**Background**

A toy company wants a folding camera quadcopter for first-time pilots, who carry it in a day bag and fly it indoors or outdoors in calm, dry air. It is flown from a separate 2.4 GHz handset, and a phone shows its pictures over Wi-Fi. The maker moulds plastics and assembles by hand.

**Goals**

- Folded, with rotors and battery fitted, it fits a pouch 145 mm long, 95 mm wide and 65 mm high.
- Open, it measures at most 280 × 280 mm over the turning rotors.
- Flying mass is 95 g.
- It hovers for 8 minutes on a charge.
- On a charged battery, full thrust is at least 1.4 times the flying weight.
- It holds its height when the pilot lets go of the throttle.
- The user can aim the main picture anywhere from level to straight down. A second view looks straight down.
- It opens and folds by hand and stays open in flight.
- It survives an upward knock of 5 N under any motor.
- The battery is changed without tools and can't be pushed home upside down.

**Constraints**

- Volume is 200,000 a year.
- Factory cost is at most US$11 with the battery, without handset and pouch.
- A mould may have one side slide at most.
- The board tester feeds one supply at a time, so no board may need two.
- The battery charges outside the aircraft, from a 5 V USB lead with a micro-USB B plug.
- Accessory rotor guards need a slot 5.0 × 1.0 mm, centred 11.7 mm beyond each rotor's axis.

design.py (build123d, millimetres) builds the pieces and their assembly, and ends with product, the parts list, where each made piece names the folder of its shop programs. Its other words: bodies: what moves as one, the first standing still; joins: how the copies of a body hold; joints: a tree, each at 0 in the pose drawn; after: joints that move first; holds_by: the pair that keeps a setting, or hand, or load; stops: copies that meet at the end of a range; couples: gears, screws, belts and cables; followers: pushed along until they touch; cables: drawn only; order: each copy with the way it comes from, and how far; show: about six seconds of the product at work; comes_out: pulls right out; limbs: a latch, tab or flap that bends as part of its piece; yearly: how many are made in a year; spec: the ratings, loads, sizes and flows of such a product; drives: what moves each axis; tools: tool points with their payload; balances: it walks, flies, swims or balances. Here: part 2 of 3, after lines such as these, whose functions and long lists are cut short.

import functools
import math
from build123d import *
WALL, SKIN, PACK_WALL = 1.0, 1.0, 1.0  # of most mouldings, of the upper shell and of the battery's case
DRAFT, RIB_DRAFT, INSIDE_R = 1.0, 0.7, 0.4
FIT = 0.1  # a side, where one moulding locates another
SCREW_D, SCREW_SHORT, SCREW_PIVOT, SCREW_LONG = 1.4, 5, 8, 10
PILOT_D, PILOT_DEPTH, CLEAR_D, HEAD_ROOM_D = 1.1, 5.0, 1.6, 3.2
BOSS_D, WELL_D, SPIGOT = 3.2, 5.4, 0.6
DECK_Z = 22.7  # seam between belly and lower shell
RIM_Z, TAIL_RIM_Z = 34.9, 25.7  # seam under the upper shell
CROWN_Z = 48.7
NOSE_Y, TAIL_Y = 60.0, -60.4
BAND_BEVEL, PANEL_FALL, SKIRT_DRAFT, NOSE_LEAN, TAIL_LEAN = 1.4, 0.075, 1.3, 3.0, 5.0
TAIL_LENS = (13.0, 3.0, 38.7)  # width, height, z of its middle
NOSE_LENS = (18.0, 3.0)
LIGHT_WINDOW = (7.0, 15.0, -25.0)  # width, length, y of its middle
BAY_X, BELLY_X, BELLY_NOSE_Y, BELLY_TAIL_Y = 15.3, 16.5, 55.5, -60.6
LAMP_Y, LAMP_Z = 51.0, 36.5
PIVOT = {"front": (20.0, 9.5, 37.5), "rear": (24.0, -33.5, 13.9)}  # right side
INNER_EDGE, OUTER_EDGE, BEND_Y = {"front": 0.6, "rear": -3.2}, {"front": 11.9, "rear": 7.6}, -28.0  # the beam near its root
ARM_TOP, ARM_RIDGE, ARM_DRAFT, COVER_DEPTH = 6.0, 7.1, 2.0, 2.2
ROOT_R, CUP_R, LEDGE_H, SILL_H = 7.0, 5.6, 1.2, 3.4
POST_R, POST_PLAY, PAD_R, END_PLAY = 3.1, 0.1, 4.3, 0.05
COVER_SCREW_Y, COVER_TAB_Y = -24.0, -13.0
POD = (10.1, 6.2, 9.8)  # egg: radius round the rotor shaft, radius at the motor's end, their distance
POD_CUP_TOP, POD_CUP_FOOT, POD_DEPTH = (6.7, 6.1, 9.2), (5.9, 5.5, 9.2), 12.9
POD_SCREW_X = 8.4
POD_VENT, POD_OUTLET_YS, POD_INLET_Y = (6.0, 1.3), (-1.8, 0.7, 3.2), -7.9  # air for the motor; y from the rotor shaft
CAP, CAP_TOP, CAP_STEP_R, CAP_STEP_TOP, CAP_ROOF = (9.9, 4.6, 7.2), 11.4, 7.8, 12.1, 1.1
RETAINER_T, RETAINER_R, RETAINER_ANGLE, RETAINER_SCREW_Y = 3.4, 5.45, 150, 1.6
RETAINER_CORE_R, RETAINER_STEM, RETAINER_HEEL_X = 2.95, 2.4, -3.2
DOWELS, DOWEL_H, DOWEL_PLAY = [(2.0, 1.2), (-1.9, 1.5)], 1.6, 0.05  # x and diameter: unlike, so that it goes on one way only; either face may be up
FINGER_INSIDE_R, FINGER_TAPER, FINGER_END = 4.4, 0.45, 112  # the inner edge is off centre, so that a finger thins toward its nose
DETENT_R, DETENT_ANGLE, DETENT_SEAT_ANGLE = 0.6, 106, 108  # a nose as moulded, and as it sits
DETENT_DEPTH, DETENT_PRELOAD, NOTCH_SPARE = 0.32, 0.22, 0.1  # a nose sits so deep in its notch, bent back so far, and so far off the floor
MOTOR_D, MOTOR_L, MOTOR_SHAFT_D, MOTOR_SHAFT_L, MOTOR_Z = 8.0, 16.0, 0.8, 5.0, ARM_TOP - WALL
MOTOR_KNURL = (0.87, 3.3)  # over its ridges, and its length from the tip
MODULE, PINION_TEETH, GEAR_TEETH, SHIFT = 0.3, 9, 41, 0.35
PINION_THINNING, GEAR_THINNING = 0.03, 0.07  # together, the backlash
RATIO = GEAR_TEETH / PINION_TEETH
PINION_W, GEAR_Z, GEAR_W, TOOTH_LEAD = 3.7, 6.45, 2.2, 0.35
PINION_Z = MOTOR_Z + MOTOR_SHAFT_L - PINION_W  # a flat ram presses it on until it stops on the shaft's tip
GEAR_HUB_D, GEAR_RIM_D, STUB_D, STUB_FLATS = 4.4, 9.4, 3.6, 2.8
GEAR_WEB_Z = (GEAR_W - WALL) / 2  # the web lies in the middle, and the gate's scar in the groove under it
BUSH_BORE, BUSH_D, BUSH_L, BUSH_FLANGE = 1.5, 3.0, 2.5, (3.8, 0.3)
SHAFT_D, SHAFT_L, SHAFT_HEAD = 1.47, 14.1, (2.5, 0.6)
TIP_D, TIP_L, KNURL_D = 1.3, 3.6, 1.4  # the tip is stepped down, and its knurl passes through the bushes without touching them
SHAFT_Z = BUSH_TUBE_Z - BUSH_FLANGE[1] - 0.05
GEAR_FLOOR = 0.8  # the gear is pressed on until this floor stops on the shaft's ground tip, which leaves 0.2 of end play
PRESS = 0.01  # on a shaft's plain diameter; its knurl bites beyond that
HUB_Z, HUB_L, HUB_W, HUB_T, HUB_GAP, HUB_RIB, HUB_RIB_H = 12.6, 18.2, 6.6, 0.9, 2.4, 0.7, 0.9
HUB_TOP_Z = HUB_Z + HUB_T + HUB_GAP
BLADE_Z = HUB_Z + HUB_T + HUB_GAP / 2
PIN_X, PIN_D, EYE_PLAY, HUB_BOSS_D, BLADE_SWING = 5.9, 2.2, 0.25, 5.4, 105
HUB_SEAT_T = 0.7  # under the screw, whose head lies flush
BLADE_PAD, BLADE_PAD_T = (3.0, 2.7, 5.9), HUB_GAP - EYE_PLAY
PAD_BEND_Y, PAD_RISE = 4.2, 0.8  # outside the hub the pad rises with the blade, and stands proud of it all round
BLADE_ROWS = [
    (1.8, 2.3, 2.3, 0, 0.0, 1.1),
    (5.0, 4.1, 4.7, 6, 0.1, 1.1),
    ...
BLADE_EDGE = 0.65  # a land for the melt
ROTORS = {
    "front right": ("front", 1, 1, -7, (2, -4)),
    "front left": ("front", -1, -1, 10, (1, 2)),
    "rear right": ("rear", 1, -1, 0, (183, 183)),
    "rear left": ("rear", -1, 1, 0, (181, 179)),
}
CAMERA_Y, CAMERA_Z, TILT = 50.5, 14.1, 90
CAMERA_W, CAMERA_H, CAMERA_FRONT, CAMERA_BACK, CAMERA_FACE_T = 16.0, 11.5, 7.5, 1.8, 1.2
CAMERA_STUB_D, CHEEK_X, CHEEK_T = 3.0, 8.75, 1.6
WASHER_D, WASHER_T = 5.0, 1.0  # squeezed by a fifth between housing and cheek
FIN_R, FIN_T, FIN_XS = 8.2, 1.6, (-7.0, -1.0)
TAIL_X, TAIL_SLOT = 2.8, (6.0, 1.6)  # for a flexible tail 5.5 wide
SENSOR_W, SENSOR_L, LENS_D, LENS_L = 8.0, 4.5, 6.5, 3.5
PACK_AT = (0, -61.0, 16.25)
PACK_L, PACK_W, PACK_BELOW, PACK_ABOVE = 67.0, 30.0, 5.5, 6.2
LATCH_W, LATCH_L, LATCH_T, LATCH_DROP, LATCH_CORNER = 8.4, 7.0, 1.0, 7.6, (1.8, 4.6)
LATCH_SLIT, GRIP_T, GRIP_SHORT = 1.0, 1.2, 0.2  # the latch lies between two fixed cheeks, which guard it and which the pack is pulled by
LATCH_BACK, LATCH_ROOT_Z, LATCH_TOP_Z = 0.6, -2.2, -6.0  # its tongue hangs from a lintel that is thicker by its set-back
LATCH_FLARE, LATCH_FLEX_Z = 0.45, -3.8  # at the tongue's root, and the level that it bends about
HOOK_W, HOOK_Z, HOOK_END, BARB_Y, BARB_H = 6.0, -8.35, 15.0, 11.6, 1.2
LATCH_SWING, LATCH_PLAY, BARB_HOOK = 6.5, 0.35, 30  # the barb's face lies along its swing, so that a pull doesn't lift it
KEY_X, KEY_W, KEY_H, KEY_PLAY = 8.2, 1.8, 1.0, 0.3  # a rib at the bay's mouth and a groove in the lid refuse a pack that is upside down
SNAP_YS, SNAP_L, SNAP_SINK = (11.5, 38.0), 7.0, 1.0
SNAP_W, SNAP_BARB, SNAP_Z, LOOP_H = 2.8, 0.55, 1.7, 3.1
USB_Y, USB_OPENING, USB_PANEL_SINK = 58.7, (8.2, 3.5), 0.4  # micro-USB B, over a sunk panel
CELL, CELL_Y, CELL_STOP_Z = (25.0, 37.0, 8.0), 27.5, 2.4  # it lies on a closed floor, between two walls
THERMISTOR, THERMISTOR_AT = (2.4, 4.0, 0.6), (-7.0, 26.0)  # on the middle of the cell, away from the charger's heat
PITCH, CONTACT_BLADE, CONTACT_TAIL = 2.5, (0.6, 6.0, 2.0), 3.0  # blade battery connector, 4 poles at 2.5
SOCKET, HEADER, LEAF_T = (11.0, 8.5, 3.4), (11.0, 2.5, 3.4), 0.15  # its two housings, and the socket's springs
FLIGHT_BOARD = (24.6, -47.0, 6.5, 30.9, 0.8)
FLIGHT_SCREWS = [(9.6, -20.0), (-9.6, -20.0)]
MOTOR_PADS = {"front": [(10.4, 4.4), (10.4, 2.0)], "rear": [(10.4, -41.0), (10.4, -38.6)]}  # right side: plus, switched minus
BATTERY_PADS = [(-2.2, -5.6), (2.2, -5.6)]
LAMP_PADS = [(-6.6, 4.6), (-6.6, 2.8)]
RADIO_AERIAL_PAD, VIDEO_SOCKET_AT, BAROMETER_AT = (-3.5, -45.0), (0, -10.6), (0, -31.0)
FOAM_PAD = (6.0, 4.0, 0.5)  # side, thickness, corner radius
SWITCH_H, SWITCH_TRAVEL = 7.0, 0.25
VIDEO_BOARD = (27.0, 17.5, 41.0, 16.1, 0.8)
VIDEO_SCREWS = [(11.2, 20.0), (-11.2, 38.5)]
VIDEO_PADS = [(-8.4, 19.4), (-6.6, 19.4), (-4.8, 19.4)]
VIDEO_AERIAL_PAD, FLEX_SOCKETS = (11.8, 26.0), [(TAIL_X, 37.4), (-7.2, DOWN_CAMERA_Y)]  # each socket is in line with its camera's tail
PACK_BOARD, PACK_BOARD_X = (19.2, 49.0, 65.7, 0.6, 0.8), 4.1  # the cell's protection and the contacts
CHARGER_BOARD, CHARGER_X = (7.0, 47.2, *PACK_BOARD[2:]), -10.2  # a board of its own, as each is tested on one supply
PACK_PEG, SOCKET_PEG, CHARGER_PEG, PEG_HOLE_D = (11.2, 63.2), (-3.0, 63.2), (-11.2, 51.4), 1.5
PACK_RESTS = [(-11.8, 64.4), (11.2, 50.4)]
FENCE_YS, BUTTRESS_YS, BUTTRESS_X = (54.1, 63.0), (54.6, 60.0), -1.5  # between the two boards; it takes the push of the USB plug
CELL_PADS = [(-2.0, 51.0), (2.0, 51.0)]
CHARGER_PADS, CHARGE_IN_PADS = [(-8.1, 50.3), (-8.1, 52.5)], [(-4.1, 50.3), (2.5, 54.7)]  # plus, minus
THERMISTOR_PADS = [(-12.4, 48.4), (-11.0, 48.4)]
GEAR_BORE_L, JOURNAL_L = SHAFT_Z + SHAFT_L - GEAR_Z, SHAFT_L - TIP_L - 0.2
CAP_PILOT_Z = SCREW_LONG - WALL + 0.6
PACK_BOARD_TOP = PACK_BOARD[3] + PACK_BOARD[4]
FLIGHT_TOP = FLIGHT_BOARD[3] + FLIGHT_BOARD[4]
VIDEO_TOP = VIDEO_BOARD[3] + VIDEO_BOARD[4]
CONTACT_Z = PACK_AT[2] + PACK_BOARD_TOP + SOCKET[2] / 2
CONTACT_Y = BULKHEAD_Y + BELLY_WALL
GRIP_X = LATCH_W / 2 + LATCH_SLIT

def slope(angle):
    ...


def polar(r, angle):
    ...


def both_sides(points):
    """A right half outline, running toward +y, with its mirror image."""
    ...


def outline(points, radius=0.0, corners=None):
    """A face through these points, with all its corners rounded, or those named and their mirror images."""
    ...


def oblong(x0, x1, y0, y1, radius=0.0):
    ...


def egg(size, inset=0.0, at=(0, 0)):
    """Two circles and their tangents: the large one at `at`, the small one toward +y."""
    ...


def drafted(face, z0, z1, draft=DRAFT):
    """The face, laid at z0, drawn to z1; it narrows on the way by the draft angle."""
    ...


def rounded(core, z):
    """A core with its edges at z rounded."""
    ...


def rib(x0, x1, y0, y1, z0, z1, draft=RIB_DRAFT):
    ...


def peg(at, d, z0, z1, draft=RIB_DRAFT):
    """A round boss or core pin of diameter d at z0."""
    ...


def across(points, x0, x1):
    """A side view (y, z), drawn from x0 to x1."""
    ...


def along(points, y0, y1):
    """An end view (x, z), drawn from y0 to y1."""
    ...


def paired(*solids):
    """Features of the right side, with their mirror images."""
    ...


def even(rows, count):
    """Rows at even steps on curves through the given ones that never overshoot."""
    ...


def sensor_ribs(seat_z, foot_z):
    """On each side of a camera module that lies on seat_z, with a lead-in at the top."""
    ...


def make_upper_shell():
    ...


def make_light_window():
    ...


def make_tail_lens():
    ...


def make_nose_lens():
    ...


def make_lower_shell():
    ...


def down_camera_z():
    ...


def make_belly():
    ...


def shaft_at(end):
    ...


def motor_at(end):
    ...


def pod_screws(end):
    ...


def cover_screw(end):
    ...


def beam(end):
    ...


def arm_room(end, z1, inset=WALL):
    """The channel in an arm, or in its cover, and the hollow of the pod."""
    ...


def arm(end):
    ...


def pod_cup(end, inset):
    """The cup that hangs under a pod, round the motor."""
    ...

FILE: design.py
def cover_recesses(end):
    """Room for the heads of the cover's three screws; those at the pod are open to the side."""
    rounds = [peg(at, HEAD_ROOM_D, -WALL, -COVER_DEPTH, 0) for at in (*pod_screws(end), cover_screw(end))]
    return [*rounds, *[rib(x, x + k * 3, y - HEAD_ROOM_D / 2, y + HEAD_ROOM_D / 2, -WALL, -COVER_DEPTH, 0) for (x, y), k in zip(pod_screws(end), (1, -1))]]


def cover_groove():
    """Cores out the cover's root."""
    with BuildPart() as groove:
        add(peg((0, 0), 2 * (ROOT_R - WALL - FIT), 0, WALL - COVER_DEPTH, ARM_DRAFT))
        add(peg((0, 0), 2 * PAD_R, 0, WALL - COVER_DEPTH, -ARM_DRAFT), mode=Mode.SUBTRACT)
    return groove.part


@functools.cache
def arm_cover(end):
    x, y = shaft_at(end)
    screws = (*pod_screws(end), cover_screw(end))
    with BuildPart() as cover:
        add([drafted(beam(end), 0, -COVER_DEPTH, ARM_DRAFT), drafted(egg(POD, 0, (x, y)), 0, -COVER_DEPTH, ARM_DRAFT), peg((0, 0), 2 * ROOT_R, 0, -COVER_DEPTH, ARM_DRAFT), pod_cup(end, 0)])
        add([arm_room(end, WALL - COVER_DEPTH), pod_cup(end, WALL), cover_groove()], mode=Mode.SUBTRACT)
        add([peg(cover_screw(end), HEAD_ROOM_D + 1.8, 0, WALL - COVER_DEPTH, 0), *[rib(at[0] + k * 0.9, x + k * (POD_CUP_TOP[0] - WALL + 0.1), y - 2.5, y + 2.5, 0, WALL - COVER_DEPTH, 0) for at, k in zip(screws, (1, -1))]])
        motor_y = motor_at(end)[1]
        add([rib(x + k * 1.8, x + k * 2.8, motor_y - 3, motor_y + 3, WALL - POD_DEPTH, MOTOR_Z - MOTOR_L - 2 * FIT, 0) for k in (1, -1)])  # these keep the motor in its seat
        for z, offsets in ((-POD_DEPTH, POD_OUTLET_YS), (-COVER_DEPTH, [POD_INLET_Y])):
            with BuildSketch(Plane.XY.offset(z)):
                with Locations(*[(x, y + offset) for offset in offsets]):
                    SlotOverall(*POD_VENT)
            extrude(amount=WALL, mode=Mode.SUBTRACT)
        for edge, k in ((INNER_EDGE[end], 1), (OUTER_EDGE[end], -1)):  # tabs that locate it in the arm
            add([rib(edge + k * 0.6, edge + k * 2.1, COVER_TAB_Y - 1.5, COVER_TAB_Y + 1.5, WALL - COVER_DEPTH, 0, 0), rib(edge + k * (WALL + FIT), edge + k * 2.1, COVER_TAB_Y - 1.5, COVER_TAB_Y + 1.5, 0, 1.2, 4)])
        add(cover_recesses(end), mode=Mode.SUBTRACT)
        add([*[peg(at, CLEAR_D, 0, -WALL, 0) for at in screws], peg((0, 0), 2 * (POST_R + POST_PLAY), 0, -COVER_DEPTH, 0), peg((0, 0), 2 * POST_R + 0.9, -COVER_DEPTH, 0.4 - COVER_DEPTH, 45)], mode=Mode.SUBTRACT)
    return cover.part


def mirrored(shape):
    with BuildPart() as part:
        add(shape)
        mirror(about=Plane.YZ, mode=Mode.REPLACE)
    return part.part


def make_front_right_arm():
    return arm("front")


def make_front_left_arm():
    return mirrored(arm("front"))


def make_rear_left_arm():
    return arm("rear")


def make_rear_right_arm():
    return mirrored(arm("rear"))


def make_front_right_cover():
    return arm_cover("front")


def make_front_left_cover():
    return mirrored(arm_cover("front"))


def make_rear_left_cover():
    return arm_cover("rear")


def make_rear_right_cover():
    return mirrored(arm_cover("rear"))


def cap_room():
    with BuildPart() as room:
        add([drafted(egg(CAP, WALL), ARM_TOP, CAP_TOP - CAP_ROOF, ARM_DRAFT), peg((0, 0), 2 * (CAP_STEP_R - WALL), CAP_TOP - CAP_ROOF, CAP_STEP_TOP - CAP_ROOF, 10)])
    return room.part


def make_gear_cap():
    screws = [(k * POD_SCREW_X, 0) for k in (1, -1)]
    with BuildPart() as cap:
        add(drafted(egg(CAP), ARM_TOP, CAP_TOP, ARM_DRAFT))
        fillet(cap.edges().group_by(Axis.Z)[-1], 0.7)
        add(peg((0, 0), 2 * CAP_STEP_R, CAP_TOP, CAP_STEP_TOP, 10))
        fillet(cap.edges().group_by(Axis.Z)[-1], 0.4)
        with BuildPart(mode=Mode.SUBTRACT):
            add(cap_room())
            add([rib(x - math.copysign(1.5, x), 2 * x, -1.5, 1.5, ARM_TOP, CAP_TOP, -RIB_DRAFT) for x, _ in screws], mode=Mode.SUBTRACT)
        add([peg((0, 0), GEAR_HUB_D + 0.8, CAP_TOP - CAP_ROOF, CAP_STEP_TOP, 0), *[peg(at, PILOT_D, ARM_TOP, CAP_PILOT_Z, 0) for at in screws]], mode=Mode.SUBTRACT)
    return cap.part


def make_retainer():
    """A core and heel that hold the arm down, and two spring fingers on a stem, whose noses drop into the arm's notches."""
    with BuildPart() as retainer:
        with BuildSketch() as plan:
            Circle(RETAINER_R)
            with BuildSketch(mode=Mode.SUBTRACT) as gaps:
                with Locations((-FINGER_TAPER, 0)):
                    Circle(FINGER_INSIDE_R)
                add([outline([(0, 0), polar(9, k * FINGER_END), (-9, k * 9), (-9, 0)]) for k in (1, -1)])
                Circle(RETAINER_CORE_R, mode=Mode.SUBTRACT)
                add([oblong(0, 9, -RETAINER_STEM / 2, RETAINER_STEM / 2), oblong(-9, 0, -RETAINER_CORE_R, RETAINER_CORE_R), oblong(-10, RETAINER_HEEL_X, -10, 10)], mode=Mode.SUBTRACT)
                fillet(gaps.vertices().filter_by(lambda v: v.X > 1 or (v.X < RETAINER_HEEL_X + 0.1 and abs(v.Y) < RETAINER_CORE_R + 0.1)), 0.45)
            fillet(plan.vertices().filter_by(lambda v: abs(v.X - RETAINER_HEEL_X) < 0.01 and abs(v.Y) > RETAINER_CORE_R + 1), 0.3)
            with GridLocations(0, 2 * RETAINER_SCREW_Y, 1, 2):
                Circle(CLEAR_D / 2, mode=Mode.SUBTRACT)
            for x, d in DOWELS:
                with Locations((x, 0)):
                    Circle((d + DOWEL_PLAY) / 2, mode=Mode.SUBTRACT)
        extrude(amount=RETAINER_T / 2, both=True)
        with BuildPart() as noses:
            with Locations(*[polar(CUP_R + DETENT_DEPTH + DETENT_PRELOAD - DETENT_R, k * DETENT_ANGLE) for k in (1, -1)]):
                Cylinder(DETENT_R, RETAINER_T)
            chamfer(noses.edges().filter_by(GeomType.CIRCLE), 0.3)
    return retainer.part


# ---- Rotor drive


def involute_teeth(teeth, shift, thinning):
    """A spur gear's outline at 20 degrees, with a tooth on +x."""
    pitch_r = MODULE * teeth / 2
    base, tip, root = pitch_r * math.cos(math.radians(20)), pitch_r + MODULE * (0.95 + shift), pitch_r - MODULE * (1.25 - shift)
    unrolled = lambda r: math.tan(math.acos(min(base / r, 1))) - math.acos(min(base / r, 1))
    half = lambda r: math.degrees((MODULE * (math.pi / 2 + 2 * shift * slope(20)) - thinning) / (2 * pitch_r) + unrolled(pitch_r) - unrolled(r))
    radii, edges = (root, (max(root, base) + tip) / 2, tip), []
    for k in range(teeth):
        middle, step = 360 * k / teeth, 360 / teeth
        rising, falling = [polar(r, middle - half(r)) for r in radii], [polar(r, middle + half(r)) for r in reversed(radii)]
        edges += [Edge.make_three_point_arc(*rising), Edge.make_line(rising[-1], falling[0]), Edge.make_three_point_arc(*falling)]
        edges.append(Edge.make_three_point_arc(falling[-1], polar(root - 0.03, middle + step / 2), polar(root, middle + step - half(root))))
    return Face(Wire(edges))


def tooth_ends(teeth, shift, z, other_z):
    """All that stays of a wheel when its teeth are chamfered at z, so that they slide into mesh."""
    d, lead_z = MODULE * (teeth + 2 * shift + 2.2), z + math.copysign(TOOTH_LEAD, other_z - z)
    with BuildPart() as kept:
        add([peg((0, 0), d, lead_z, z, 60), peg((0, 0), d, lead_z, other_z, 0)])
    return kept.part


def make_pinion():
    with BuildPart() as pinion:
        extrude(involute_teeth(PINION_TEETH, SHIFT, PINION_THINNING), amount=PINION_W, dir=(0, 0, 1))
        add(tooth_ends(PINION_TEETH, SHIFT, PINION_W, 0), mode=Mode.INTERSECT)
        add([peg((0, 0), MOTOR_SHAFT_D - PRESS, 0, PINION_W, 0), peg((0, 0), MOTOR_SHAFT_D + 0.2, 0, 0.3, 30)], mode=Mode.SUBTRACT)
    return pinion.part


def stub(play=0.0):
    """The section that drives the hub: round, with two flats."""
    with BuildSketch() as section:
        Circle((STUB_D + play) / 2)
        Rectangle(STUB_D + 1, STUB_FLATS + play, mode=Mode.INTERSECT)
    return section.face()


def gear_groove():
    """Under the web, round the face that runs on the bush."""
    with BuildPart() as groove:
        add(peg((0, 0), GEAR_RIM_D, 0, GEAR_WEB_Z, 5))
        add(peg((0, 0), GEAR_HUB_D, 0, GEAR_WEB_Z, -5), mode=Mode.SUBTRACT)
    return groove.part


def make_main_gear():
    shoulder, top, bore, web_top = HUB_Z - GEAR_Z, HUB_TOP_Z - GEAR_Z, GEAR_BORE_L, GEAR_WEB_Z + WALL
    with BuildPart() as gear:
        extrude(involute_teeth(GEAR_TEETH, -SHIFT, GEAR_THINNING), amount=GEAR_W, dir=(0, 0, 1))
        add(tooth_ends(GEAR_TEETH, -SHIFT, 0, GEAR_W), mode=Mode.INTERSECT)
        add([peg((0, 0), GEAR_RIM_D, GEAR_W, web_top, 5), gear_groove()], mode=Mode.SUBTRACT)
        add([peg((0, 0), GEAR_HUB_D, shoulder, web_top, -DRAFT), drafted(stub(), shoulder, top, 0.6)])
        chamfer(gear.edges().group_by(Axis.Z)[-1], 0.3)
        add([peg((0, 0), TIP_D - PRESS, 0, bore, 0), peg((0, 0), SHAFT_D + 0.3, 0, 0.6, 25), peg((0, 0), PILOT_D, bore + GEAR_FLOOR, top, 0)], mode=Mode.SUBTRACT)
    return gear.part


def make_rotor_shaft():
    with BuildPart() as shaft:
        add([peg((0, 0), SHAFT_D, 0, JOURNAL_L, 0), peg((0, 0), SHAFT_D, JOURNAL_L, SHAFT_L - TIP_L, 25), peg((0, 0), TIP_D, JOURNAL_L, SHAFT_L, 0), peg((0, 0), SHAFT_HEAD[0], 0, -SHAFT_HEAD[1], 0)])
        chamfer(shaft.edges().group_by(Axis.Z)[-1], 0.15)
        fillet(shaft.edges().group_by(Axis.Z)[0], 0.2)
    return shaft.part


def make_bush():
    with BuildPart() as bush:
        add([peg((0, 0), BUSH_D, 0, -BUSH_L, 0), peg((0, 0), BUSH_FLANGE[0], 0, BUSH_FLANGE[1], 0)])
        chamfer(bush.edges().group_by(Axis.Z)[0], 0.3)
        Hole(BUSH_BORE / 2)
        chamfer(bush.edges().filter_by(GeomType.CIRCLE).filter_by(lambda e: e.radius < BUSH_D / 2 - 0.5), 0.1)
    return bush.part


def make_motor_can():
    with BuildPart() as can:
        add(peg((0, 0), MOTOR_D, 0, -MOTOR_L, 0))
        fillet(can.edges().group_by(Axis.Z)[-1], 0.4)
        add(peg((0, 0), 2.6, 0, 0.5, 0))
        add([peg((0, 0), MOTOR_D - 1, -MOTOR_L, 0.4 - MOTOR_L, 0), peg((0, 0), MOTOR_SHAFT_D + 0.06, 0.5, 2 - MOTOR_L, 0)], mode=Mode.SUBTRACT)
    return can.part


def make_motor_shaft():
    with BuildPart() as shaft:
        add(peg((0, 0), MOTOR_SHAFT_D, MOTOR_SHAFT_L, 2.1 - MOTOR_L, 0))
        chamfer(shaft.edges().group_by(Axis.Z)[-1], 0.1)
        over, length = MOTOR_KNURL
        add([peg(polar(over / 2 - 0.06, 45 * k), 0.12, MOTOR_SHAFT_L - length, MOTOR_SHAFT_L - 0.3, 0) for k in range(8)])
    return shaft.part


# ---- Rotor

HUB_PINS = [(PIN_X, 0), (-PIN_X, 0)]


def make_lower_hub():
    with BuildPart() as hub:
        with BuildSketch():
            SlotOverall(HUB_L, HUB_W)
        extrude(amount=HUB_T)
        fillet(hub.edges().group_by(Axis.Z)[0], 0.3)
        add([peg((0, 0), HUB_BOSS_D, HUB_T, HUB_T + HUB_GAP, DRAFT), *[peg(at, PIN_D, HUB_T, 2 * HUB_T + HUB_GAP - FIT, 0.6) for at in HUB_PINS]])  # the blades drop on to these pins
        chamfer(hub.edges().group_by(Axis.Z)[-1], 0.25)
        add(drafted(stub(1.5 * FIT), 0, HUB_T + HUB_GAP, 0.6), mode=Mode.SUBTRACT)
    return hub.part


def pin_sockets():
    return [peg(at, PIN_D + FIT / 2, 0, HUB_T, 0) for at in HUB_PINS]


def make_upper_hub():
    with BuildPart() as hub:
        with BuildSketch():
            SlotOverall(HUB_L, HUB_W)
        extrude(amount=HUB_T + HUB_RIB_H)
        fillet(hub.edges().group_by(Axis.Z)[-1], 0.25)
        with BuildSketch(Plane.XY.offset(HUB_T)):  # pockets between the ribs, and for the screw's head
            SlotOverall(HUB_L - 2 * HUB_RIB, HUB_W - 2 * HUB_RIB)
            Rectangle(HUB_L, HUB_RIB, mode=Mode.SUBTRACT)
            with GridLocations(PIN_X - 0.8, 0, 3, 1):
                Rectangle(HUB_RIB, HUB_W, mode=Mode.SUBTRACT)
            Circle(1.45 + HUB_RIB, mode=Mode.SUBTRACT)
            Circle(1.45)
        extrude(amount=HUB_RIB_H, mode=Mode.SUBTRACT)
        add([peg((0, 0), 2 * 1.45, HUB_SEAT_T, HUB_T, 0), *pin_sockets()], mode=Mode.SUBTRACT)
        Hole(CLEAR_D / 2)
    return hub.part


def blade_sections():
    """For each station: the leading edge, the middle and the trailing edge of the camber line, and the thickness."""
    for y, ahead, behind, pitch, camber, thick in even(BLADE_ROWS, 19):
        middle = (behind - ahead) / 2
        yield Vector(-ahead, y, ahead * slope(pitch)), Vector(middle, y, camber - middle * slope(pitch)), Vector(behind, y, -behind * slope(pitch)), thick / polar(1, pitch)[0]


@functools.cache
def make_blade_a():
    """Turns anticlockwise from above."""
    sections = []
    for lead, middle, trail, thick in blade_sections():
        ways = (middle * 4 - lead * 3 - trail, trail * 3 + lead - middle * 4)  # of the camber line at both edges
        nose, tail = (Vector(0, 0, BLADE_EDGE / 2 / way.normalized().X) for way in ways)
        half = Vector(0, 0, thick / 2)
        back, face = Edge.make_three_point_arc(lead + nose, middle + half, trail + tail), Edge.make_spline([trail - tail, middle - half, lead - nose])
        sections.append(Wire([back, Edge.make_line(trail + tail, trail - tail), face, Edge.make_line(lead - nose, lead + nose)]))
    top, end = BLADE_PAD_T / 2, BLADE_PAD[1] + BLADE_PAD[2] + 0.1
    with BuildPart() as blade:
        add(drafted(egg(BLADE_PAD), -top, top + PAD_RISE, 0))
        add(across([(-4, -top), (end, -top), (end, top + PAD_RISE), (PAD_BEND_Y, top), (-4, top)], -4, 4), mode=Mode.INTERSECT)
        add(Solid.make_loft(sections))
        add([peg((0, 0), PIN_D + EYE_PLAY, -2, 2, 0), peg((0, 0), PIN_D + EYE_PLAY + 0.5, -top, 0.35 - top, 45)], mode=Mode.SUBTRACT)
    return blade.part


def make_blade_b():
    return mirrored(make_blade_a())


# ---- Cameras. The housing is drawn round its axis, looking toward +z.


def camera_face(inset=0.0):
    return oblong(inset - CAMERA_W / 2, CAMERA_W / 2 - inset, inset - CAMERA_H / 2, CAMERA_H / 2 - inset, 2.6 - inset)


SENSOR_SEAT = CAMERA_FRONT + 0.2 - LENS_L


def camera_room():
    return drafted(camera_face(WALL), -CAMERA_BACK, CAMERA_FRONT - CAMERA_FACE_T, 2)


def make_camera_shell():
    with BuildPart() as shell:
        add(drafted(camera_face(), 0, CAMERA_FRONT, 2))
        fillet(shell.edges().group_by(Axis.Z)[-1], 0.8)
        add([drafted(camera_face(), 0, -CAMERA_BACK, 0), peg((0, 0), LENS_D + 2.4, CAMERA_FRONT, CAMERA_FRONT + 0.6, 20)])
        with BuildPart() as stubs:
            Cylinder(CAMERA_STUB_D / 2 - 0.1, 2 * (CHEEK_X + CHEEK_T + 0.4), rotation=(0, 90, 0))
            chamfer(stubs.edges().filter_by(GeomType.CIRCLE), 0.3)
        add(camera_room(), mode=Mode.SUBTRACT)
        add(peg((0, 0), LENS_D + 2.3, SENSOR_SEAT, CAMERA_FRONT - CAMERA_FACE_T, -DRAFT))
        add(sensor_ribs(SENSOR_SEAT, CAMERA_FRONT - CAMERA_FACE_T))
        add(peg((0, 0), LENS_D + 2 * FIT, CAMERA_FRONT + 0.6, SENSOR_SEAT, 0), mode=Mode.SUBTRACT)
    return shell.part


def make_camera_back():
    with BuildPart() as back:
        add(drafted(camera_face(), -CAMERA_BACK, -CAMERA_BACK - WALL, 0))
        fillet(back.edges().group_by(Axis.Z)[0], 0.5)
        add([drafted(camera_face(WALL + FIT), -CAMERA_BACK, 1 - CAMERA_BACK, 3), rib(*FIN_XS, -FIN_T / 2, FIN_T / 2, -FIN_R + 1, -CAMERA_BACK - WALL, -RIB_DRAFT)])
        add(rib(*FIN_XS, -FIN_T / 2, FIN_T / 2, -FIN_R + 1, -FIN_R, 0))
        add(drafted(camera_face(2 * WALL + 0.2), -CAMERA_BACK, 1 - CAMERA_BACK, 0), mode=Mode.SUBTRACT)
        add([rib(-3, 3, k * 1.5, k * 2.7, -CAMERA_BACK, SENSOR_SEAT - SENSOR_L - FIT, 0) for k in (1, -1)])  # these back the module
        add(rib(TAIL_X - TAIL_SLOT[0] / 2, TAIL_X + TAIL_SLOT[0] / 2, -TAIL_SLOT[1] / 2, TAIL_SLOT[1] / 2, -CAMERA_BACK, -CAMERA_BACK - WALL, 0), mode=Mode.SUBTRACT)  # slot for its tail
    return back.part


def make_friction_washer():
    with BuildPart() as washer:
        add(peg((0, 0), WASHER_D, 0, WASHER_T, 0))
        Hole(CAMERA_STUB_D / 2 - 0.1)
    return washer.part


def make_camera_module():
    with BuildPart() as module:
        add([rib(-SENSOR_W / 2, SENSOR_W / 2, -SENSOR_W / 2, SENSOR_W / 2, 0, -SENSOR_L, 0), peg((0, 0), LENS_D, 0, LENS_L, 0)])
        chamfer(module.edges().group_by(Axis.Z)[-1], 0.3)
        add(peg((0, 0), 4.4, LENS_L, LENS_L - 0.7, 55), mode=Mode.SUBTRACT)
    return module.part


# ---- Battery module


def pack_plan(inset=0.0):
    return oblong(inset - PACK_W / 2, PACK_W / 2 - inset, inset, PACK_L - inset, 1.6 - inset)


def pack_room(z):
    floor = z - math.copysign(PACK_WALL, z)
    return rounded(drafted(pack_plan(PACK_WALL), 0, floor, DRAFT), floor)


def pack_half(z):
    """One half of the case, from the seam to z; its sides are sunk at the snaps."""
    floor, x = z - math.copysign(PACK_WALL / 2, z), PACK_W / 2 - SNAP_SINK
    with BuildPart() as half:
        add(drafted(pack_plan(), 0, z, DRAFT))
        fillet(half.edges().group_by(Axis.Z)[-1 if z > 0 else 0], 0.6)
        add(pack_room(z), mode=Mode.SUBTRACT)
        add(paired(*[rib(x - PACK_WALL, PACK_W / 2 - PACK_WALL / 2 - FIT, y - SNAP_L / 2 - PACK_WALL, y + SNAP_L / 2 + PACK_WALL, 0, floor, -DRAFT) for y in SNAP_YS]))
        add(snap_recesses(z), mode=Mode.SUBTRACT)
    return half.part


def snap_recesses(z):
    return paired(*[rib(PACK_W / 2 - SNAP_SINK, PACK_W / 2 + 1, y - SNAP_L / 2, y + SNAP_L / 2, 0, z, -DRAFT) for y in SNAP_YS])


def snap_windows():
    """The openings in the tray's loops."""
    return paired(*[rib(PACK_W / 2 - SNAP_SINK, PACK_W / 2 + 1, y - SNAP_W / 2 - 2 * FIT, y + SNAP_W / 2 + 2 * FIT, SNAP_Z + FIT, -PACK_BELOW, -DRAFT) for y in SNAP_YS])


def pack_openings(z, play=0.0):
    """The mouths of the charging socket and of the contacts, from the seam up to z."""
    usb = rib(-PACK_W / 2 - 8 * (not play) + play, -PACK_W / 2 + PACK_WALL + (play or 0.5), USB_Y - USB_OPENING[0] / 2 + play, USB_Y + USB_OPENING[0] / 2 - play, 0, z[0], DRAFT)
    contacts = rib(-SOCKET[0] / 2 - 0.2 + play, SOCKET[0] / 2 + 0.2 - play, PACK_L - PACK_WALL - (play or 0.5), PACK_L + 8 * (not play) - play, 0, z[1], DRAFT)
    return [usb, contacts]


PACK_MOUTHS = (PACK_BOARD_TOP - 0.2 + USB_OPENING[1], PACK_BOARD_TOP + SOCKET[2] + 0.15)
LATCH_HINGE, LATCH_FOOT = (LATCH_BACK + LATCH_T / 2, LATCH_FLEX_Z), -PACK_BELOW - LATCH_DROP

LATCH_STOP_Z = LATCH_FLEX_Z + (LATCH_L - 0.1 - LATCH_HINGE[0]) * polar(1, LATCH_SWING)[1] + (LATCH_TOP_Z - LATCH_FLEX_Z) * polar(1, LATCH_SWING)[0]
CELL_WALL_YS = (CELL_Y - CELL[1] / 2 - FIT - PACK_WALL, CELL_Y + CELL[1] / 2 + FIT)


def latch_window():
    """It ends behind the cell's wall; over the hook the floor is closed."""
    return rib(-GRIP_X, GRIP_X, -1, CELL_WALL_YS[0], LATCH_ROOT_Z, LATCH_FOOT, -0.55)


def latch_pocket():
    floor, back = LATCH_FOOT + PACK_WALL, LATCH_BACK + LATCH_T
    return across([(back + 0.04, LATCH_TOP_Z), (back + 0.11, LATCH_FOOT + LATCH_CORNER[1] - 1.4), (LATCH_CORNER[0] + 0.8, floor), (LATCH_L - 1.2, floor), (LATCH_L - 1.05, LATCH_TOP_Z)], -LATCH_W / 2 + 1.1, LATCH_W / 2 - 1.1)


def latch_corner():
    return across([(0, LATCH_FOOT + LATCH_CORNER[1]), (LATCH_CORNER[0], LATCH_FOOT), (0, LATCH_FOOT)], -10, 10)


def latch():
    """The ribbed thumb block with its hook, on a tongue under the lintel."""
    back = LATCH_BACK + LATCH_T
    barb = [(BARB_Y + BARB_H * slope(BARB_HOOK), HOOK_Z), (BARB_Y, HOOK_Z - BARB_H), (BARB_Y + 0.5, HOOK_Z - BARB_H), (HOOK_END, HOOK_Z + 0.1)]
    with BuildPart() as part:
        add(rib(-LATCH_W / 2, LATCH_W / 2, LATCH_BACK, LATCH_L, LATCH_ROOT_Z, LATCH_FOOT, RIB_DRAFT))
        add([latch_corner(), latch_pocket(), across([(back, LATCH_ROOT_Z), (back + 0.04, LATCH_TOP_Z), (LATCH_L + 1, LATCH_TOP_Z), (LATCH_L + 1, LATCH_ROOT_Z)], -10, 10)], mode=Mode.SUBTRACT)
        with BuildPart():  # the tongue's root is flared
            for grow, z in ((LATCH_FLARE, LATCH_ROOT_Z), (-0.05, LATCH_ROOT_Z - 2 * LATCH_FLARE)):
                with BuildSketch(Plane.XY.offset(z)):
                    add(oblong(-LATCH_W / 2 - grow, LATCH_W / 2 + grow, LATCH_BACK - grow, back))
            loft()
        add([across([(y - 0.4, LATCH_FOOT), (y, LATCH_FOOT - 0.35), (y + 0.4, LATCH_FOOT)], 0.5 - LATCH_W / 2, LATCH_W / 2 - 0.5) for y in (2.8, 4.0, 5.2, 6.4)])
        add(across([(LATCH_L - 0.5, HOOK_Z), *barb, (HOOK_END, HOOK_Z + LATCH_T), (LATCH_L - 0.5, HOOK_Z + LATCH_T)], -HOOK_W / 2, HOOK_W / 2))
    return part.part


def usb_panel():
    return rib(-PACK_W / 2 - 1, USB_PANEL_SINK - PACK_W / 2, USB_Y - SNAP_L / 2, USB_Y + SNAP_L / 2, -1.2, -PACK_BELOW, -DRAFT)


def make_battery_tray():
    floor, back = PACK_WALL / 2 - PACK_BELOW, LATCH_BACK + LATCH_T
    with BuildPart() as tray:
        add(pack_half(-PACK_BELOW))
        add(rib(0.5 - PACK_W / 2, USB_PANEL_SINK + PACK_WALL - PACK_W / 2, USB_Y - SNAP_L / 2 - PACK_WALL, USB_Y + SNAP_L / 2 + PACK_WALL, 0, floor, -DRAFT))
        add(rib(-GRIP_X - 0.5, GRIP_X + 0.5, 0.5, back - 0.03, 0, LATCH_ROOT_Z, -RIB_DRAFT))  # the lintel
        add(paired(rib(GRIP_X - 0.02, GRIP_X + PACK_WALL, 0.5, CELL_WALL_YS[0] + 0.5, 0, floor, -RIB_DRAFT)))  # these tie it to the floor
        add(rib(0.5 - PACK_W / 2 + SNAP_SINK, PACK_W / 2 - SNAP_SINK - 0.5, CELL_WALL_YS[0] + 0.06, CELL_WALL_YS[0] + PACK_WALL, 0, floor, -0.55))  # the cell's rear wall
        add(paired(rib(4, CELL[0] / 2, CELL_WALL_YS[1] + 0.06, CELL_WALL_YS[1] + PACK_WALL - 0.04, CELL_STOP_Z, floor, -0.55)))  # these keep it off the boards' edges
        with BuildPart():  # the cheeks
            add(paired(rib(GRIP_X - 0.1, GRIP_X + GRIP_T, 0.15, LATCH_L - GRIP_SHORT, floor, LATCH_FOOT + GRIP_SHORT, RIB_DRAFT)))
            add(latch_corner(), mode=Mode.SUBTRACT)
        add([latch_window(), usb_panel()], mode=Mode.SUBTRACT)
        add(latch())
        add(pack_openings((PACK_BOARD_TOP - 0.2,) * 2, FIT))  # sills under the two mouths
        with BuildPart():  # loops that rise over the lid's barbs
            x = PACK_W / 2 - SNAP_SINK
            add(paired(*[rib(x + FIT, x + FIT + PACK_WALL, y - SNAP_L / 2 + 2 * FIT, y + SNAP_L / 2 - 2 * FIT, 0, LOOP_H, 0) for y in SNAP_YS]))
            add(paired(*[rib(x - PACK_WALL / 2, x + FIT + PACK_WALL, y - SNAP_L / 2 - FIT, y + SNAP_L / 2 + FIT, 0, -1.2, 0) for y in SNAP_YS]))
            add(snap_windows(), mode=Mode.SUBTRACT)
        fence = (CHARGER_X + CHARGER_BOARD[0] / 2 + FIT, PACK_BOARD_X - PACK_BOARD[0] / 2 - FIT)
        add([peg(at, d, PACK_BOARD[3], floor, -RIB_DRAFT) for places, d in (((PACK_PEG, SOCKET_PEG, CHARGER_PEG), 2.6), (PACK_RESTS, 1.6)) for at in places])
        add([peg(at, PEG_HOLE_D - 2 * FIT, PACK_BOARD[3], PACK_BOARD_TOP + above, DRAFT) for at, above in ((PACK_PEG, 1.6), (CHARGER_PEG, 1.6), (SOCKET_PEG, -FIT))])
        add([rib(*fence, *FENCE_YS, PACK_BOARD_TOP, floor, -RIB_DRAFT), *[rib(sum(fence) / 2, BUTTRESS_X, y - 0.45, y + 0.45, PACK_BOARD[3], floor, -0.55) for y in BUTTRESS_YS]])
        add(paired(rib(PACK_W / 2 - 2, PACK_W / 2 - 0.5, 23, 26, 0, PACK_WALL / 2 - PACK_BELOW, -RIB_DRAFT), rib(PACK_W / 2 - 2, PACK_W / 2 - PACK_WALL - FIT, 23, 26, 0, 1.2, 4)))  # these locate the lid
    return tray.part


def key_groove():
    half = KEY_W / 2 + KEY_PLAY
    return rib(KEY_X - half, KEY_X + half, -1, PACK_L + 1, PACK_ABOVE - KEY_H, PACK_ABOVE, -3)


def make_battery_lid():
    half = KEY_W / 2 + KEY_PLAY + PACK_WALL
    with BuildPart() as lid:
        add(pack_half(PACK_ABOVE))
        add(rib(KEY_X - half, KEY_X + half, 0.6, PACK_L - 0.6, PACK_ABOVE - KEY_H - PACK_WALL, PACK_ABOVE - PACK_WALL / 2, -DRAFT))
        add(pack_openings(PACK_MOUTHS), mode=Mode.SUBTRACT)
        add([peg(at, BOSS_D + 0.5, PACK_BOARD_TOP, PACK_ABOVE - PACK_WALL / 2, -RIB_DRAFT) for at in (PACK_PEG, CHARGER_PEG)])
        add([key_groove(), *[peg(at, PEG_HOLE_D, PACK_BOARD_TOP, PACK_ABOVE - PACK_WALL, 0.6) for at in (PACK_PEG, CHARGER_PEG)]], mode=Mode.SUBTRACT)
        x = PACK_W / 2 - SNAP_SINK
        barb = [(x - 0.2, 0), (x, 0), (x + SNAP_BARB, SNAP_Z - 0.5), (x + SNAP_BARB, SNAP_Z), (x - 0.2, SNAP_Z)]
        add(paired(*[along(barb, y - SNAP_W / 2, y + SNAP_W / 2) for y in SNAP_YS]))
        add(rib(-2.5, 2.5, LATCH_L - 0.5, LATCH_L + 0.5, LATCH_STOP_Z, PACK_ABOVE - PACK_WALL / 2, -0.55))  # the latch stops on this
    return lid.part


def make_cell():
    with BuildPart() as cell:
        Box(*CELL, align=(Align.CENTER, Align.CENTER, Align.MIN))
        fillet(cell.edges().filter_by(Axis.Y), 1.5)
    return cell.part


def make_thermistor():
    with BuildPart() as thermistor:
        with BuildSketch():
            RectangleRounded(*THERMISTOR[:2], 0.6)
        extrude(amount=THERMISTOR[2])
    return thermistor.part


CONTACT_XS = [(k - 1.5) * PITCH for k in range(4)]  # two for plus, two for minus


def fork(x):
    """What one contact takes up in the socket."""
    half = CONTACT_BLADE[0] / 2 + LEAF_T
    return rib(x - half, x + half, -1.2, -SOCKET[1], (SOCKET[2] - CONTACT_BLADE[2]) / 2, (SOCKET[2] + CONTACT_BLADE[2]) / 2, 0)


def make_contact_socket():
    width, length, height = SOCKET
    half = CONTACT_BLADE[0] / 2 + LEAF_T
    with BuildPart() as socket:
        add(rib(-width / 2, width / 2, 0, -length, 0, height, 0))
        for x in CONTACT_XS:
            slot = [(x + u, v) for u, v in both_sides([(half, -6.5), (half, -0.8), (half + 0.5, 0)])]
            add([fork(x), drafted(outline(slot), 0.3, height, 0)], mode=Mode.SUBTRACT)
    return socket.part


def make_contact_springs():
    """Forks that pinch the blades, drawn as they sit; each has a leg through the board."""
    length, middle, half = SOCKET[1], SOCKET[2] / 2, CONTACT_BLADE[0] / 2
    leg = [(-length, middle + 0.15), (-length - 1.6, middle + 0.15), (-length - 1.6, -1.4), (-length - 1.3, -1.4), (-length - 1.3, middle - 0.15), (-length, middle - 0.15)]
    with BuildPart() as springs:
        for x in CONTACT_XS:
            add([fork(x), across(leg, x - half, x + half)])
            add(rib(x - half, x + half, 0, -6.5, 0, SOCKET[2], 0), mode=Mode.SUBTRACT)
    return springs.part


def make_contact_blades():
    thick, out, high = CONTACT_BLADE
    top, end = high / 2, HEADER[1] + CONTACT_TAIL
    side = [(-out, 0.5 - top), (0.5 - out, -top), (end, -top), (end, 0), (HEADER[1], 0), (HEADER[1], top), (0.5 - out, top), (-out, top - 0.5)]
    with BuildPart() as blades:
        add([across(side, x - thick / 2, x + thick / 2) for x in CONTACT_XS])
    return blades.part


def make_contact_header():
    width, deep, high = HEADER
    with BuildPart() as header:
        add(rib(-width / 2, width / 2, 0, deep, -high / 2, high / 2, 0))
        add(make_contact_blades(), mode=Mode.SUBTRACT)
    return header.part


# ---- Boards and small parts

SOCKET_PINS = [(x, PACK_L - 0.1 - SOCKET[1] - 1.45) for x in CONTACT_XS]


def board(size, holes, x=0.0):
    width, y0, y1, _, thickness = size
    with BuildPart() as part:
        add(drafted(oblong(x - width / 2, x + width / 2, y0, y1, 1), 0, thickness, 0))
        add([peg(at, d, 0, thickness, 0) for at, d in holes], mode=Mode.SUBTRACT)
    return part.part


def make_flight_board():
    return board(FLIGHT_BOARD, [(at, CLEAR_D) for at in FLIGHT_SCREWS])


def make_video_board():
    return board(VIDEO_BOARD, [(at, CLEAR_D) for at in VIDEO_SCREWS])


def make_battery_board():
    return board(PACK_BOARD, [(PACK_PEG, PEG_HOLE_D), (SOCKET_PEG, PEG_HOLE_D), *[(at, 1.0) for at in SOCKET_PINS]], PACK_BOARD_X)


def make_charger_board():
    return board(CHARGER_BOARD, [(CHARGER_PEG, PEG_HOLE_D)], CHARGER_X)


def make_barometer_pad():
    with BuildPart() as pad:
        with BuildSketch():
            RectangleRounded(FOAM_PAD[0], FOAM_PAD[0], FOAM_PAD[2])
        extrude(amount=FOAM_PAD[1])
    return pad.part


def make_glue_bead():
    """Over a motor's two solder joints; it takes the pull of the leads when the arm swings."""
    apart = math.dist(*MOTOR_PADS["front"])
    with BuildPart() as bead:
        with BuildSketch():
            SlotCenterToCenter(apart, 2.2, rotation=90)
        extrude(amount=1.2)
        fillet(bead.edges().group_by(Axis.Z)[-1], 0.6)
        with GridLocations(0, apart, 1, 2):
            Hole(LEAD_D / 2 + 0.02)
    return bead.part


def make_switch_body():
    with BuildPart() as body:
        add(rib(-3, 3, -3, 3, 0, 3.5, 0))
        for y in (-2.25, 2.25):
            add(paired(along([(2.7, 1), (2.7, 1.3), (3.7, 1.3), (3.7, 0.3), (4.5, 0.3), (4.5, 0), (3.4, 0), (3.4, 1)], y - 0.35, y + 0.35)))
        add(peg((0, 0), 3.6, 3.5, 2.7 - SWITCH_TRAVEL, 0), mode=Mode.SUBTRACT)
    return body.part


def make_switch_button():
    with BuildPart() as button:
        add(peg((0, 0), 3.5, 2.7, SWITCH_H, 0))
        chamfer(button.edges().group_by(Axis.Z)[-1], 0.15)
    return button.part


def make_nose_lamp():
    with BuildPart() as lamp:
        add(peg((0, 0), 3, 0, 5.2, 0))
        fillet(lamp.edges().group_by(Axis.Z)[-1], 1.4)
        add([peg((0, 0), 3.8, 0, 1, 0), *paired(rib(1, 1.5, -0.25, 0.25, 0, -4, 0))])
    return lamp.part


def keyed(play):
    return outline(both_sides([(1.9 + play, -0.9 - play), (1.9 + play, 0.1 + play), (1.3 + play, 0.1 + play), (1.3 + play, 0.9 + play)]))


def make_video_socket():
    with BuildPart() as socket:
        add(rib(-2.5, 2.5, -1.45, 1.45, 0, 4.25, 0))
        add(drafted(keyed(-0.01), 1.3, 4.25, 0), mode=Mode.SUBTRACT)
    return socket.part


def make_video_plug():
    with BuildPart() as plug:
        add([drafted(keyed(0), 1.3, 4.25, 0), rib(-2.5, 2.5, -1.4, 1.4, 4.25, 6.3, 0)])
    return plug.part


def tapping_screw(length):
    with BuildPart() as screw:
        with BuildSketch(Plane.XZ):
            with BuildLine():
                Polyline((0.95, 1.16), (0, 1.16), (0, -length), (0.15, -length), (SCREW_D / 2, 1.12 - length), (SCREW_D / 2, 0), (1.35, 0), (1.35, 0.6))
                RadiusArc((1.35, 0.6), (0.95, 1.16), -0.7)
            make_face()
        revolve(axis=Axis.Z)
        add([along([(-0.8, 1.2), (0.8, 1.2), (0.2, 0.4), (-0.2, 0.4)], -0.15, 0.15).rotate(Axis.Z, turn) for turn in (0, 90)], mode=Mode.SUBTRACT)
    return screw.part


def make_screw():
    return tapping_screw(SCREW_SHORT)


def make_pivot_screw():
    return tapping_screw(SCREW_PIVOT)


def make_pod_screw():
    return tapping_screw(SCREW_LONG)


# ---- Places

UP, DOWN, AHEAD, ASTERN = (0, 0, 1), (0, 0, -1), (0, 1, 0), (0, -1, 0)
HEAD_DOWN, FACING_AHEAD = (180, 0, 0), (-90, 0, 0)
LIGHT_WINDOW_Z = CROWN_Z - SKIN - 0.05


def arm_way(name, x, y, z):
    """A direction of the drawn arm, on this arm."""
    end, side = ROTORS[name][:2]
    return (side * x, y if end == "front" else -y, z)


def on_arm(name, x, y, z):
    """A point of the drawn arm, on this arm."""
    end, side = ROTORS[name][:2]
    return tuple(a + b for a, b in zip((side * PIVOT[end][0], *PIVOT[end][1:]), arm_way(name, x, y, z)))


def heading(name):
    return 0 if ROTORS[name][0] == "front" else 180


def arm_place(name):
    return Location(on_arm(name, 0, 0, 0), (0, 0, heading(name)))


def retainer_place(name):
    x, y, _ = arm_way(name, *polar(1, RETAINER_ANGLE), 0)
    return Location(on_arm(name, 0, 0, LEDGE_H + END_PLAY + RETAINER_T / 2), (0, 0, math.degrees(math.atan2(y, x))))


def shaft_point(name, z):
    return on_arm(name, *shaft_at(ROTORS[name][0]), z)


def motor_point(name, z):
    return on_arm(name, *motor_at(ROTORS[name][0]), z)


def rotor_place(name, z):
    return Location(shaft_point(name, z), (0, 0, ROTORS[name][3]))


def pinion_angle(name):
    """So that it is in mesh with its gear."""
    centres = heading(name) + 90
    return centres + 180 + 180 / PINION_TEETH - (ROTORS[name][3] - centres) * RATIO


def blade_pin(name, k):
    x, y, z = shaft_point(name, BLADE_Z)
    u, v = polar(PIN_X, ROTORS[name][3] + 180 * k)
    return (x + u, y + v, z)


def blade_spread(name, k):
    """From where the blade lies to straight out."""
    return (ROTORS[name][3] - 90 + 180 * k - ROTORS[name][4][k] + 180) % 360 - 180


def blade_places(sense):
    return [Location(blade_pin(name, k), (0, 0, ROTORS[name][4][k])) for name in ROTORS if ROTORS[name][2] == sense for k in (0, 1)]


def bead_place(name):
    end, side = ROTORS[name][:2]
    (x, y0), (_, y1) = MOTOR_PADS[end]
    return Location((side * x, (y0 + y1) / 2, FLIGHT_TOP))


def in_pack(x, y, z):
    return (PACK_AT[0] + x, PACK_AT[1] + y, PACK_AT[2] + z)


def end_face_place(y, foot_z, z, lean, way):
    """On the inside of the upper shell's nose (way 1) or tail (way -1) wall."""
    return Location((0, y - way * (SKIN + 0.05 + (z - foot_z) * slope(lean)), z), (way * (lean - 90), 0, 0))


# ---- Leads

# The flight board is screwed down first; then every lead comes round its edge and is soldered in from above.
SENSE_LEAD_D, LEAD_D, POWER_LEAD_D = 0.4, 0.6, 1.3  # thin-walled 32, 28 and 22 AWG
MOTOR_COLOURS = {-1: ("red", "blue"), 1: ("white", "black")}  # plus and minus of a motor that turns clockwise, and anticlockwise, seen on its shaft; two of each
FLEX_T = 0.3  # the cameras' flat tails are drawn by their thickness


def motor_lead(name, k):
    """From the motor's cap, up the pod, along the arm and through its hollow root to the flight board."""
    end, side, sense = ROTORS[name][:3]
    (x, y), apart, (px, py, pz) = motor_at(end), 0.35 - 0.7 * k, PIVOT[end]
    aside = cover_screw(end)[0] - 3
    in_arm = [
        ((x + apart, y - 1.2, MOTOR_Z - MOTOR_L + 0.35), (0, 0.7, -0.7)),
        ((x + apart, y + 1.0, -11.45), AHEAD),
        ((x + apart, y + 3.65, -11.45), AHEAD),
        ((x + apart, y + 5.6, -9.4), UP),
        ((x + apart, y + 5.8, -2.0), (0, 0.1, 1)),
        ((x + apart, y + 9.5, 1.6), AHEAD),
        ((aside + apart, COVER_SCREW_Y - 4, 2.6), AHEAD),
        ((aside + apart, COVER_SCREW_Y + 3, 3.0), AHEAD),
        ((4.0 + apart, -9.0, 4.0), (0, 1, 0.1)),
        ((3.3 + apart, -6.0, 4.6), (-0.45, 0.85, 0.35)),
        ((2.0 + apart, -3.6, 6.1), (-0.5, 0.7, 0.5)),
    ]
    pad_x, pad_y = MOTOR_PADS[end][k]
    if end == "front":
        in_body = [((px - 3.0, py + apart, pz + 7.5), (-1, 0, 0)), ((px - 7.0, py + apart - 0.6, pz + 7.4), (-1, -0.4, -0.1)), ((pad_x + 0.2, pad_y + 1.0, pz + 2), (-0.1, -0.3, -1)), ((pad_x, pad_y, FLIGHT_TOP + 1.5), DOWN), ((pad_x, pad_y, FLIGHT_TOP), DOWN)]
    else:
        level, beside, y = DECK_Z + WALL - 0.1, FLIGHT_BOARD[0] / 2 + 1.3, py - apart
        crest = (((beside + pad_x) / 2, (y + pad_y) / 2, FLIGHT_TOP + 6 - k), (pad_x - beside, pad_y - y, 0))
        in_body = [((px - 3.5, y, level - 0.1), (-1, 0, 0.1)), ((BELLY_X, y, level), (-1, 0, 0)), ((beside, y, level + 3), UP), ((beside, y, FLIGHT_TOP + 1), UP), crest, ((pad_x, pad_y, FLIGHT_TOP + 1.5), DOWN), ((pad_x, pad_y, FLIGHT_TOP), DOWN)]
    through = [[f"{name} arm", on_arm(name, *p), arm_way(name, *d)] for p, d in in_arm] + [["body", (side * p[0], *p[1:]), (side * d[0], *d[1:])] for p, d in in_body]
    return {"d": LEAD_D, "finish": MOTOR_COLOURS[-sense][k] + " plastic", "through": through}  # a motor turns against its rotor


def lead(d, colour, *points, on="body"):
    return {"d": d, "finish": colour + " plastic", "through": [[on, *point] if len(point) == 2 else list(point) for point in points]}


def battery_lead(k):
    """Up through the deck, over the flight board's front edge and past the switch."""
    (x, y), tail_y, tail_z = BATTERY_PADS[k], CONTACT_Y + HEADER[1] + CONTACT_TAIL, CONTACT_Z - CONTACT_BLADE[2] / 4
    r, lane, level = 3.4 * POWER_LEAD_D, math.copysign(3.4, x), FLIGHT_TOP + 6
    points = [((CONTACT_XS[1 + k], tail_y, tail_z), AHEAD), ((x, tail_y + r, tail_z + r), UP), ((lane, tail_y + r, level - r), UP), ((lane, tail_y, level), ASTERN), ((lane, y + r, level), ASTERN), ((x, y, level - r), DOWN), ((x, y, FLIGHT_TOP), DOWN)]
    return lead(POWER_LEAD_D, ("red", "black")[k], *points)


def contact_link(k):
    """Bare wire across the two contacts of a pole."""
    side, y, z = math.copysign(1, BATTERY_PADS[k][0]), CONTACT_Y + HEADER[1] + CONTACT_TAIL - 1, CONTACT_Z + LEAD_D / 2
    return {**lead(LEAD_D, "grey", *[((side * x * PITCH, y, z), (side, 0, 0)) for x in (0.5, 1.5)]), "finish": "tin"}


def cell_lead(k):
    x, y = CELL_PADS[k]
    return lead(POWER_LEAD_D, ("red", "black")[k], (in_pack(x, CELL_Y + CELL[1] / 2, -3.5), AHEAD), (in_pack(x, y, PACK_BOARD[3]), UP), on="battery")


def charger_lead(k):
    (x, y), (u, v) = CHARGER_PADS[k], CHARGE_IN_PADS[k]
    r, way = (CHARGE_IN_PADS[0][0] - CHARGER_PADS[0][0]) / 2, Vector(u - x, v - y).normalized()
    crests = [Vector(x, y, PACK_BOARD_TOP + r) + way * r, Vector(u, v, PACK_BOARD_TOP + r) - way * r][: k + 1]
    return lead(LEAD_D, ("red", "black")[k], (in_pack(x, y, PACK_BOARD_TOP), UP), *[(in_pack(*at), tuple(way)) for at in crests], (in_pack(u, v, PACK_BOARD_TOP), DOWN), on="battery")


def thermistor_lead(k):
    (x, y), (u, v), z = THERMISTOR_AT, THERMISTOR_PADS[k], PACK_WALL - PACK_BELOW + CELL[2] + THERMISTOR[2] / 2
    r = z - PACK_BOARD_TOP
    return lead(SENSE_LEAD_D, "black", (in_pack(x + k - 0.5, y + THERMISTOR[1] / 2, z), AHEAD), (in_pack(u, v - r, z), AHEAD), (in_pack(u, v, PACK_BOARD_TOP), DOWN), on="battery")


def video_lead(k):
    (x, y), (u, v) = VIDEO_PADS[k], VIDEO_SOCKET_AT
    return lead(LEAD_D, ("red", "black", "yellow")[k], ((x, y, VIDEO_TOP), UP), ((x, y - 1, 32.7), (0, -0.2, 1)), ((k - 5.5, 2, 42.2), ASTERN), ((u + k - 1, v, FLIGHT_TOP + 6.3), DOWN))


def lamp_lead(k):
    (x, y), leg = LAMP_PADS[k], 1.25 - 2.5 * k
    return lead(LEAD_D, ("red", "black")[k], ((leg, LAMP_Y - 4, LAMP_Z), ASTERN), ((leg / 2 - 11.5, 19, LAMP_Z - 2), ASTERN), ((x - k * 0.9, y + 5, LAMP_Z - 2.5 + k), (0.2, -1, 0)), ((x, y, FLIGHT_TOP), DOWN))


def camera_tails():
    (x, y), (u, v) = FLEX_SOCKETS
    level, edge, below = VIDEO_TOP + 0.9, -VIDEO_BOARD[0] / 2, VIDEO_BOARD[3] - 0.9
    front = [("camera", (TAIL_X, CAMERA_Y + SENSOR_SEAT - SENSOR_L, CAMERA_Z), ASTERN), ("camera", (TAIL_X, CAMERA_Y - CAMERA_BACK - 1.2, CAMERA_Z), ASTERN), ((x, y + 8, level - 0.5), UP), ((x, y + 6.2, level + 3.2), ASTERN), ((x, y + 2.4, level), ASTERN)]
    slack = [((edge - 1.2, v, level + 2.6), UP), ((edge, v, level + 3.9), (1, 0, 0)), ((edge + 1.2, v, level + 2), DOWN)]  # enough to draw the end back and push it in straight
    down = [((-SENSOR_W / 2, v, down_camera_z() + SENSOR_L - 0.4), (-1, 0, 0)), ((edge + 0.5, v, below), (-1, 0, 0)), ((edge - 1.2, v, VIDEO_TOP), UP), *slack, ((u - 3.2, v, level), (1, 0, 0)), ((u - 2.4, v, level), (1, 0, 0))]
    return [lead(FLEX_T, "orange", *front), lead(FLEX_T, "orange", *down)]


def aerials():
    """Quarter-wave wires for 2.4 GHz, 31 long."""
    (x, y), (u, v) = RADIO_AERIAL_PAD, VIDEO_AERIAL_PAD
    radio = [((x, y, FLIGHT_TOP), UP), ((x - 2, y + 7, FLIGHT_TOP + 8), AHEAD), ((x - 3, y + 26, FLIGHT_TOP + 9), AHEAD)]
    video = [((u, v, VIDEO_TOP), UP), ((u - 2.6, v + 1, DECK_Z + 0.5), (-0.1, 0.2, 1)), ((u - 3, v + 7, DECK_Z + 5), AHEAD), ((u - 3, v + 22, DECK_Z + 5), AHEAD)]
    return [lead(LEAD_D, "white", *radio), lead(LEAD_D, "black", *video)]


if __name__ == "__main__":
    cap, retainer, bush, rotor_shaft, main_gear, pinion = make_gear_cap(), make_retainer(), make_bush(), make_rotor_shaft(), make_main_gear(), make_pinion()
    can, motor_shaft, lower_hub, upper_hub, blade_a, blade_b = make_motor_can(), make_motor_shaft(), make_lower_hub(), make_upper_hub(), make_blade_a(), make_blade_b()
    screw, pivot_screw, pod_screw, camera_module, washer, bead = make_screw(), make_pivot_screw(), make_pod_screw(), make_camera_module(), make_friction_washer(), make_glue_bead()
    camera, pack = Location((0, CAMERA_Y, CAMERA_Z), FACING_AHEAD), Location(PACK_AT)
    assembly = Compound(children=[
        Location((0, 0, 0)) * make_belly(),  # Belly-1
        Location((0, 0, 0)) * make_lower_shell(),  # Lower shell-1
        Location((0, 0, 0)) * make_upper_shell(),  # Upper shell-1
        Location((0, LIGHT_WINDOW[2], LIGHT_WINDOW_Z)) * make_light_window(),  # Light window-1
        end_face_place(TAIL_Y, TAIL_RIM_Z, TAIL_LENS[2], TAIL_LEAN, -1) * make_tail_lens(),  # Tail lens-1
        end_face_place(NOSE_Y, RIM_Z, RIM_Z + NOSE_LENS[1] / 2, NOSE_LEAN, 1) * make_nose_lens(),  # Nose lens-1
        arm_place("front right") * make_front_right_arm(),  # Front right arm-1
        arm_place("front left") * make_front_left_arm(),  # Front left arm-1
        arm_place("rear right") * make_rear_right_arm(),  # Rear right arm-1
        arm_place("rear left") * make_rear_left_arm(),  # Rear left arm-1
        arm_place("front right") * make_front_right_cover(),  # Front right cover-1
        arm_place("front left") * make_front_left_cover(),  # Front left cover-1
        arm_place("rear right") * make_rear_right_cover(),  # Rear right cover-1
        arm_place("rear left") * make_rear_left_cover(),  # Rear left cover-1
        *[Location(shaft_point(name, 0), (0, 0, heading(name))) * cap for name in ROTORS],  # Gear cap
        *[retainer_place(name) * retainer for name in ROTORS],  # Retainer
        *[Location(motor_point(name, MOTOR_Z)) * can for name in ROTORS],  # Motor can
        *[Location(motor_point(name, MOTOR_Z)) * motor_shaft for name in ROTORS],  # Motor shaft
        *[Location(motor_point(name, PINION_Z), (0, 0, pinion_angle(name))) * pinion for name in ROTORS],  # Pinion
        *[rotor_place(name, GEAR_Z) * main_gear for name in ROTORS],  # Main gear
        *[rotor_place(name, SHAFT_Z) * rotor_shaft for name in ROTORS],  # Rotor shaft
        *[Location(shaft_point(name, ARM_TOP)) * bush for name in ROTORS],  # Bush
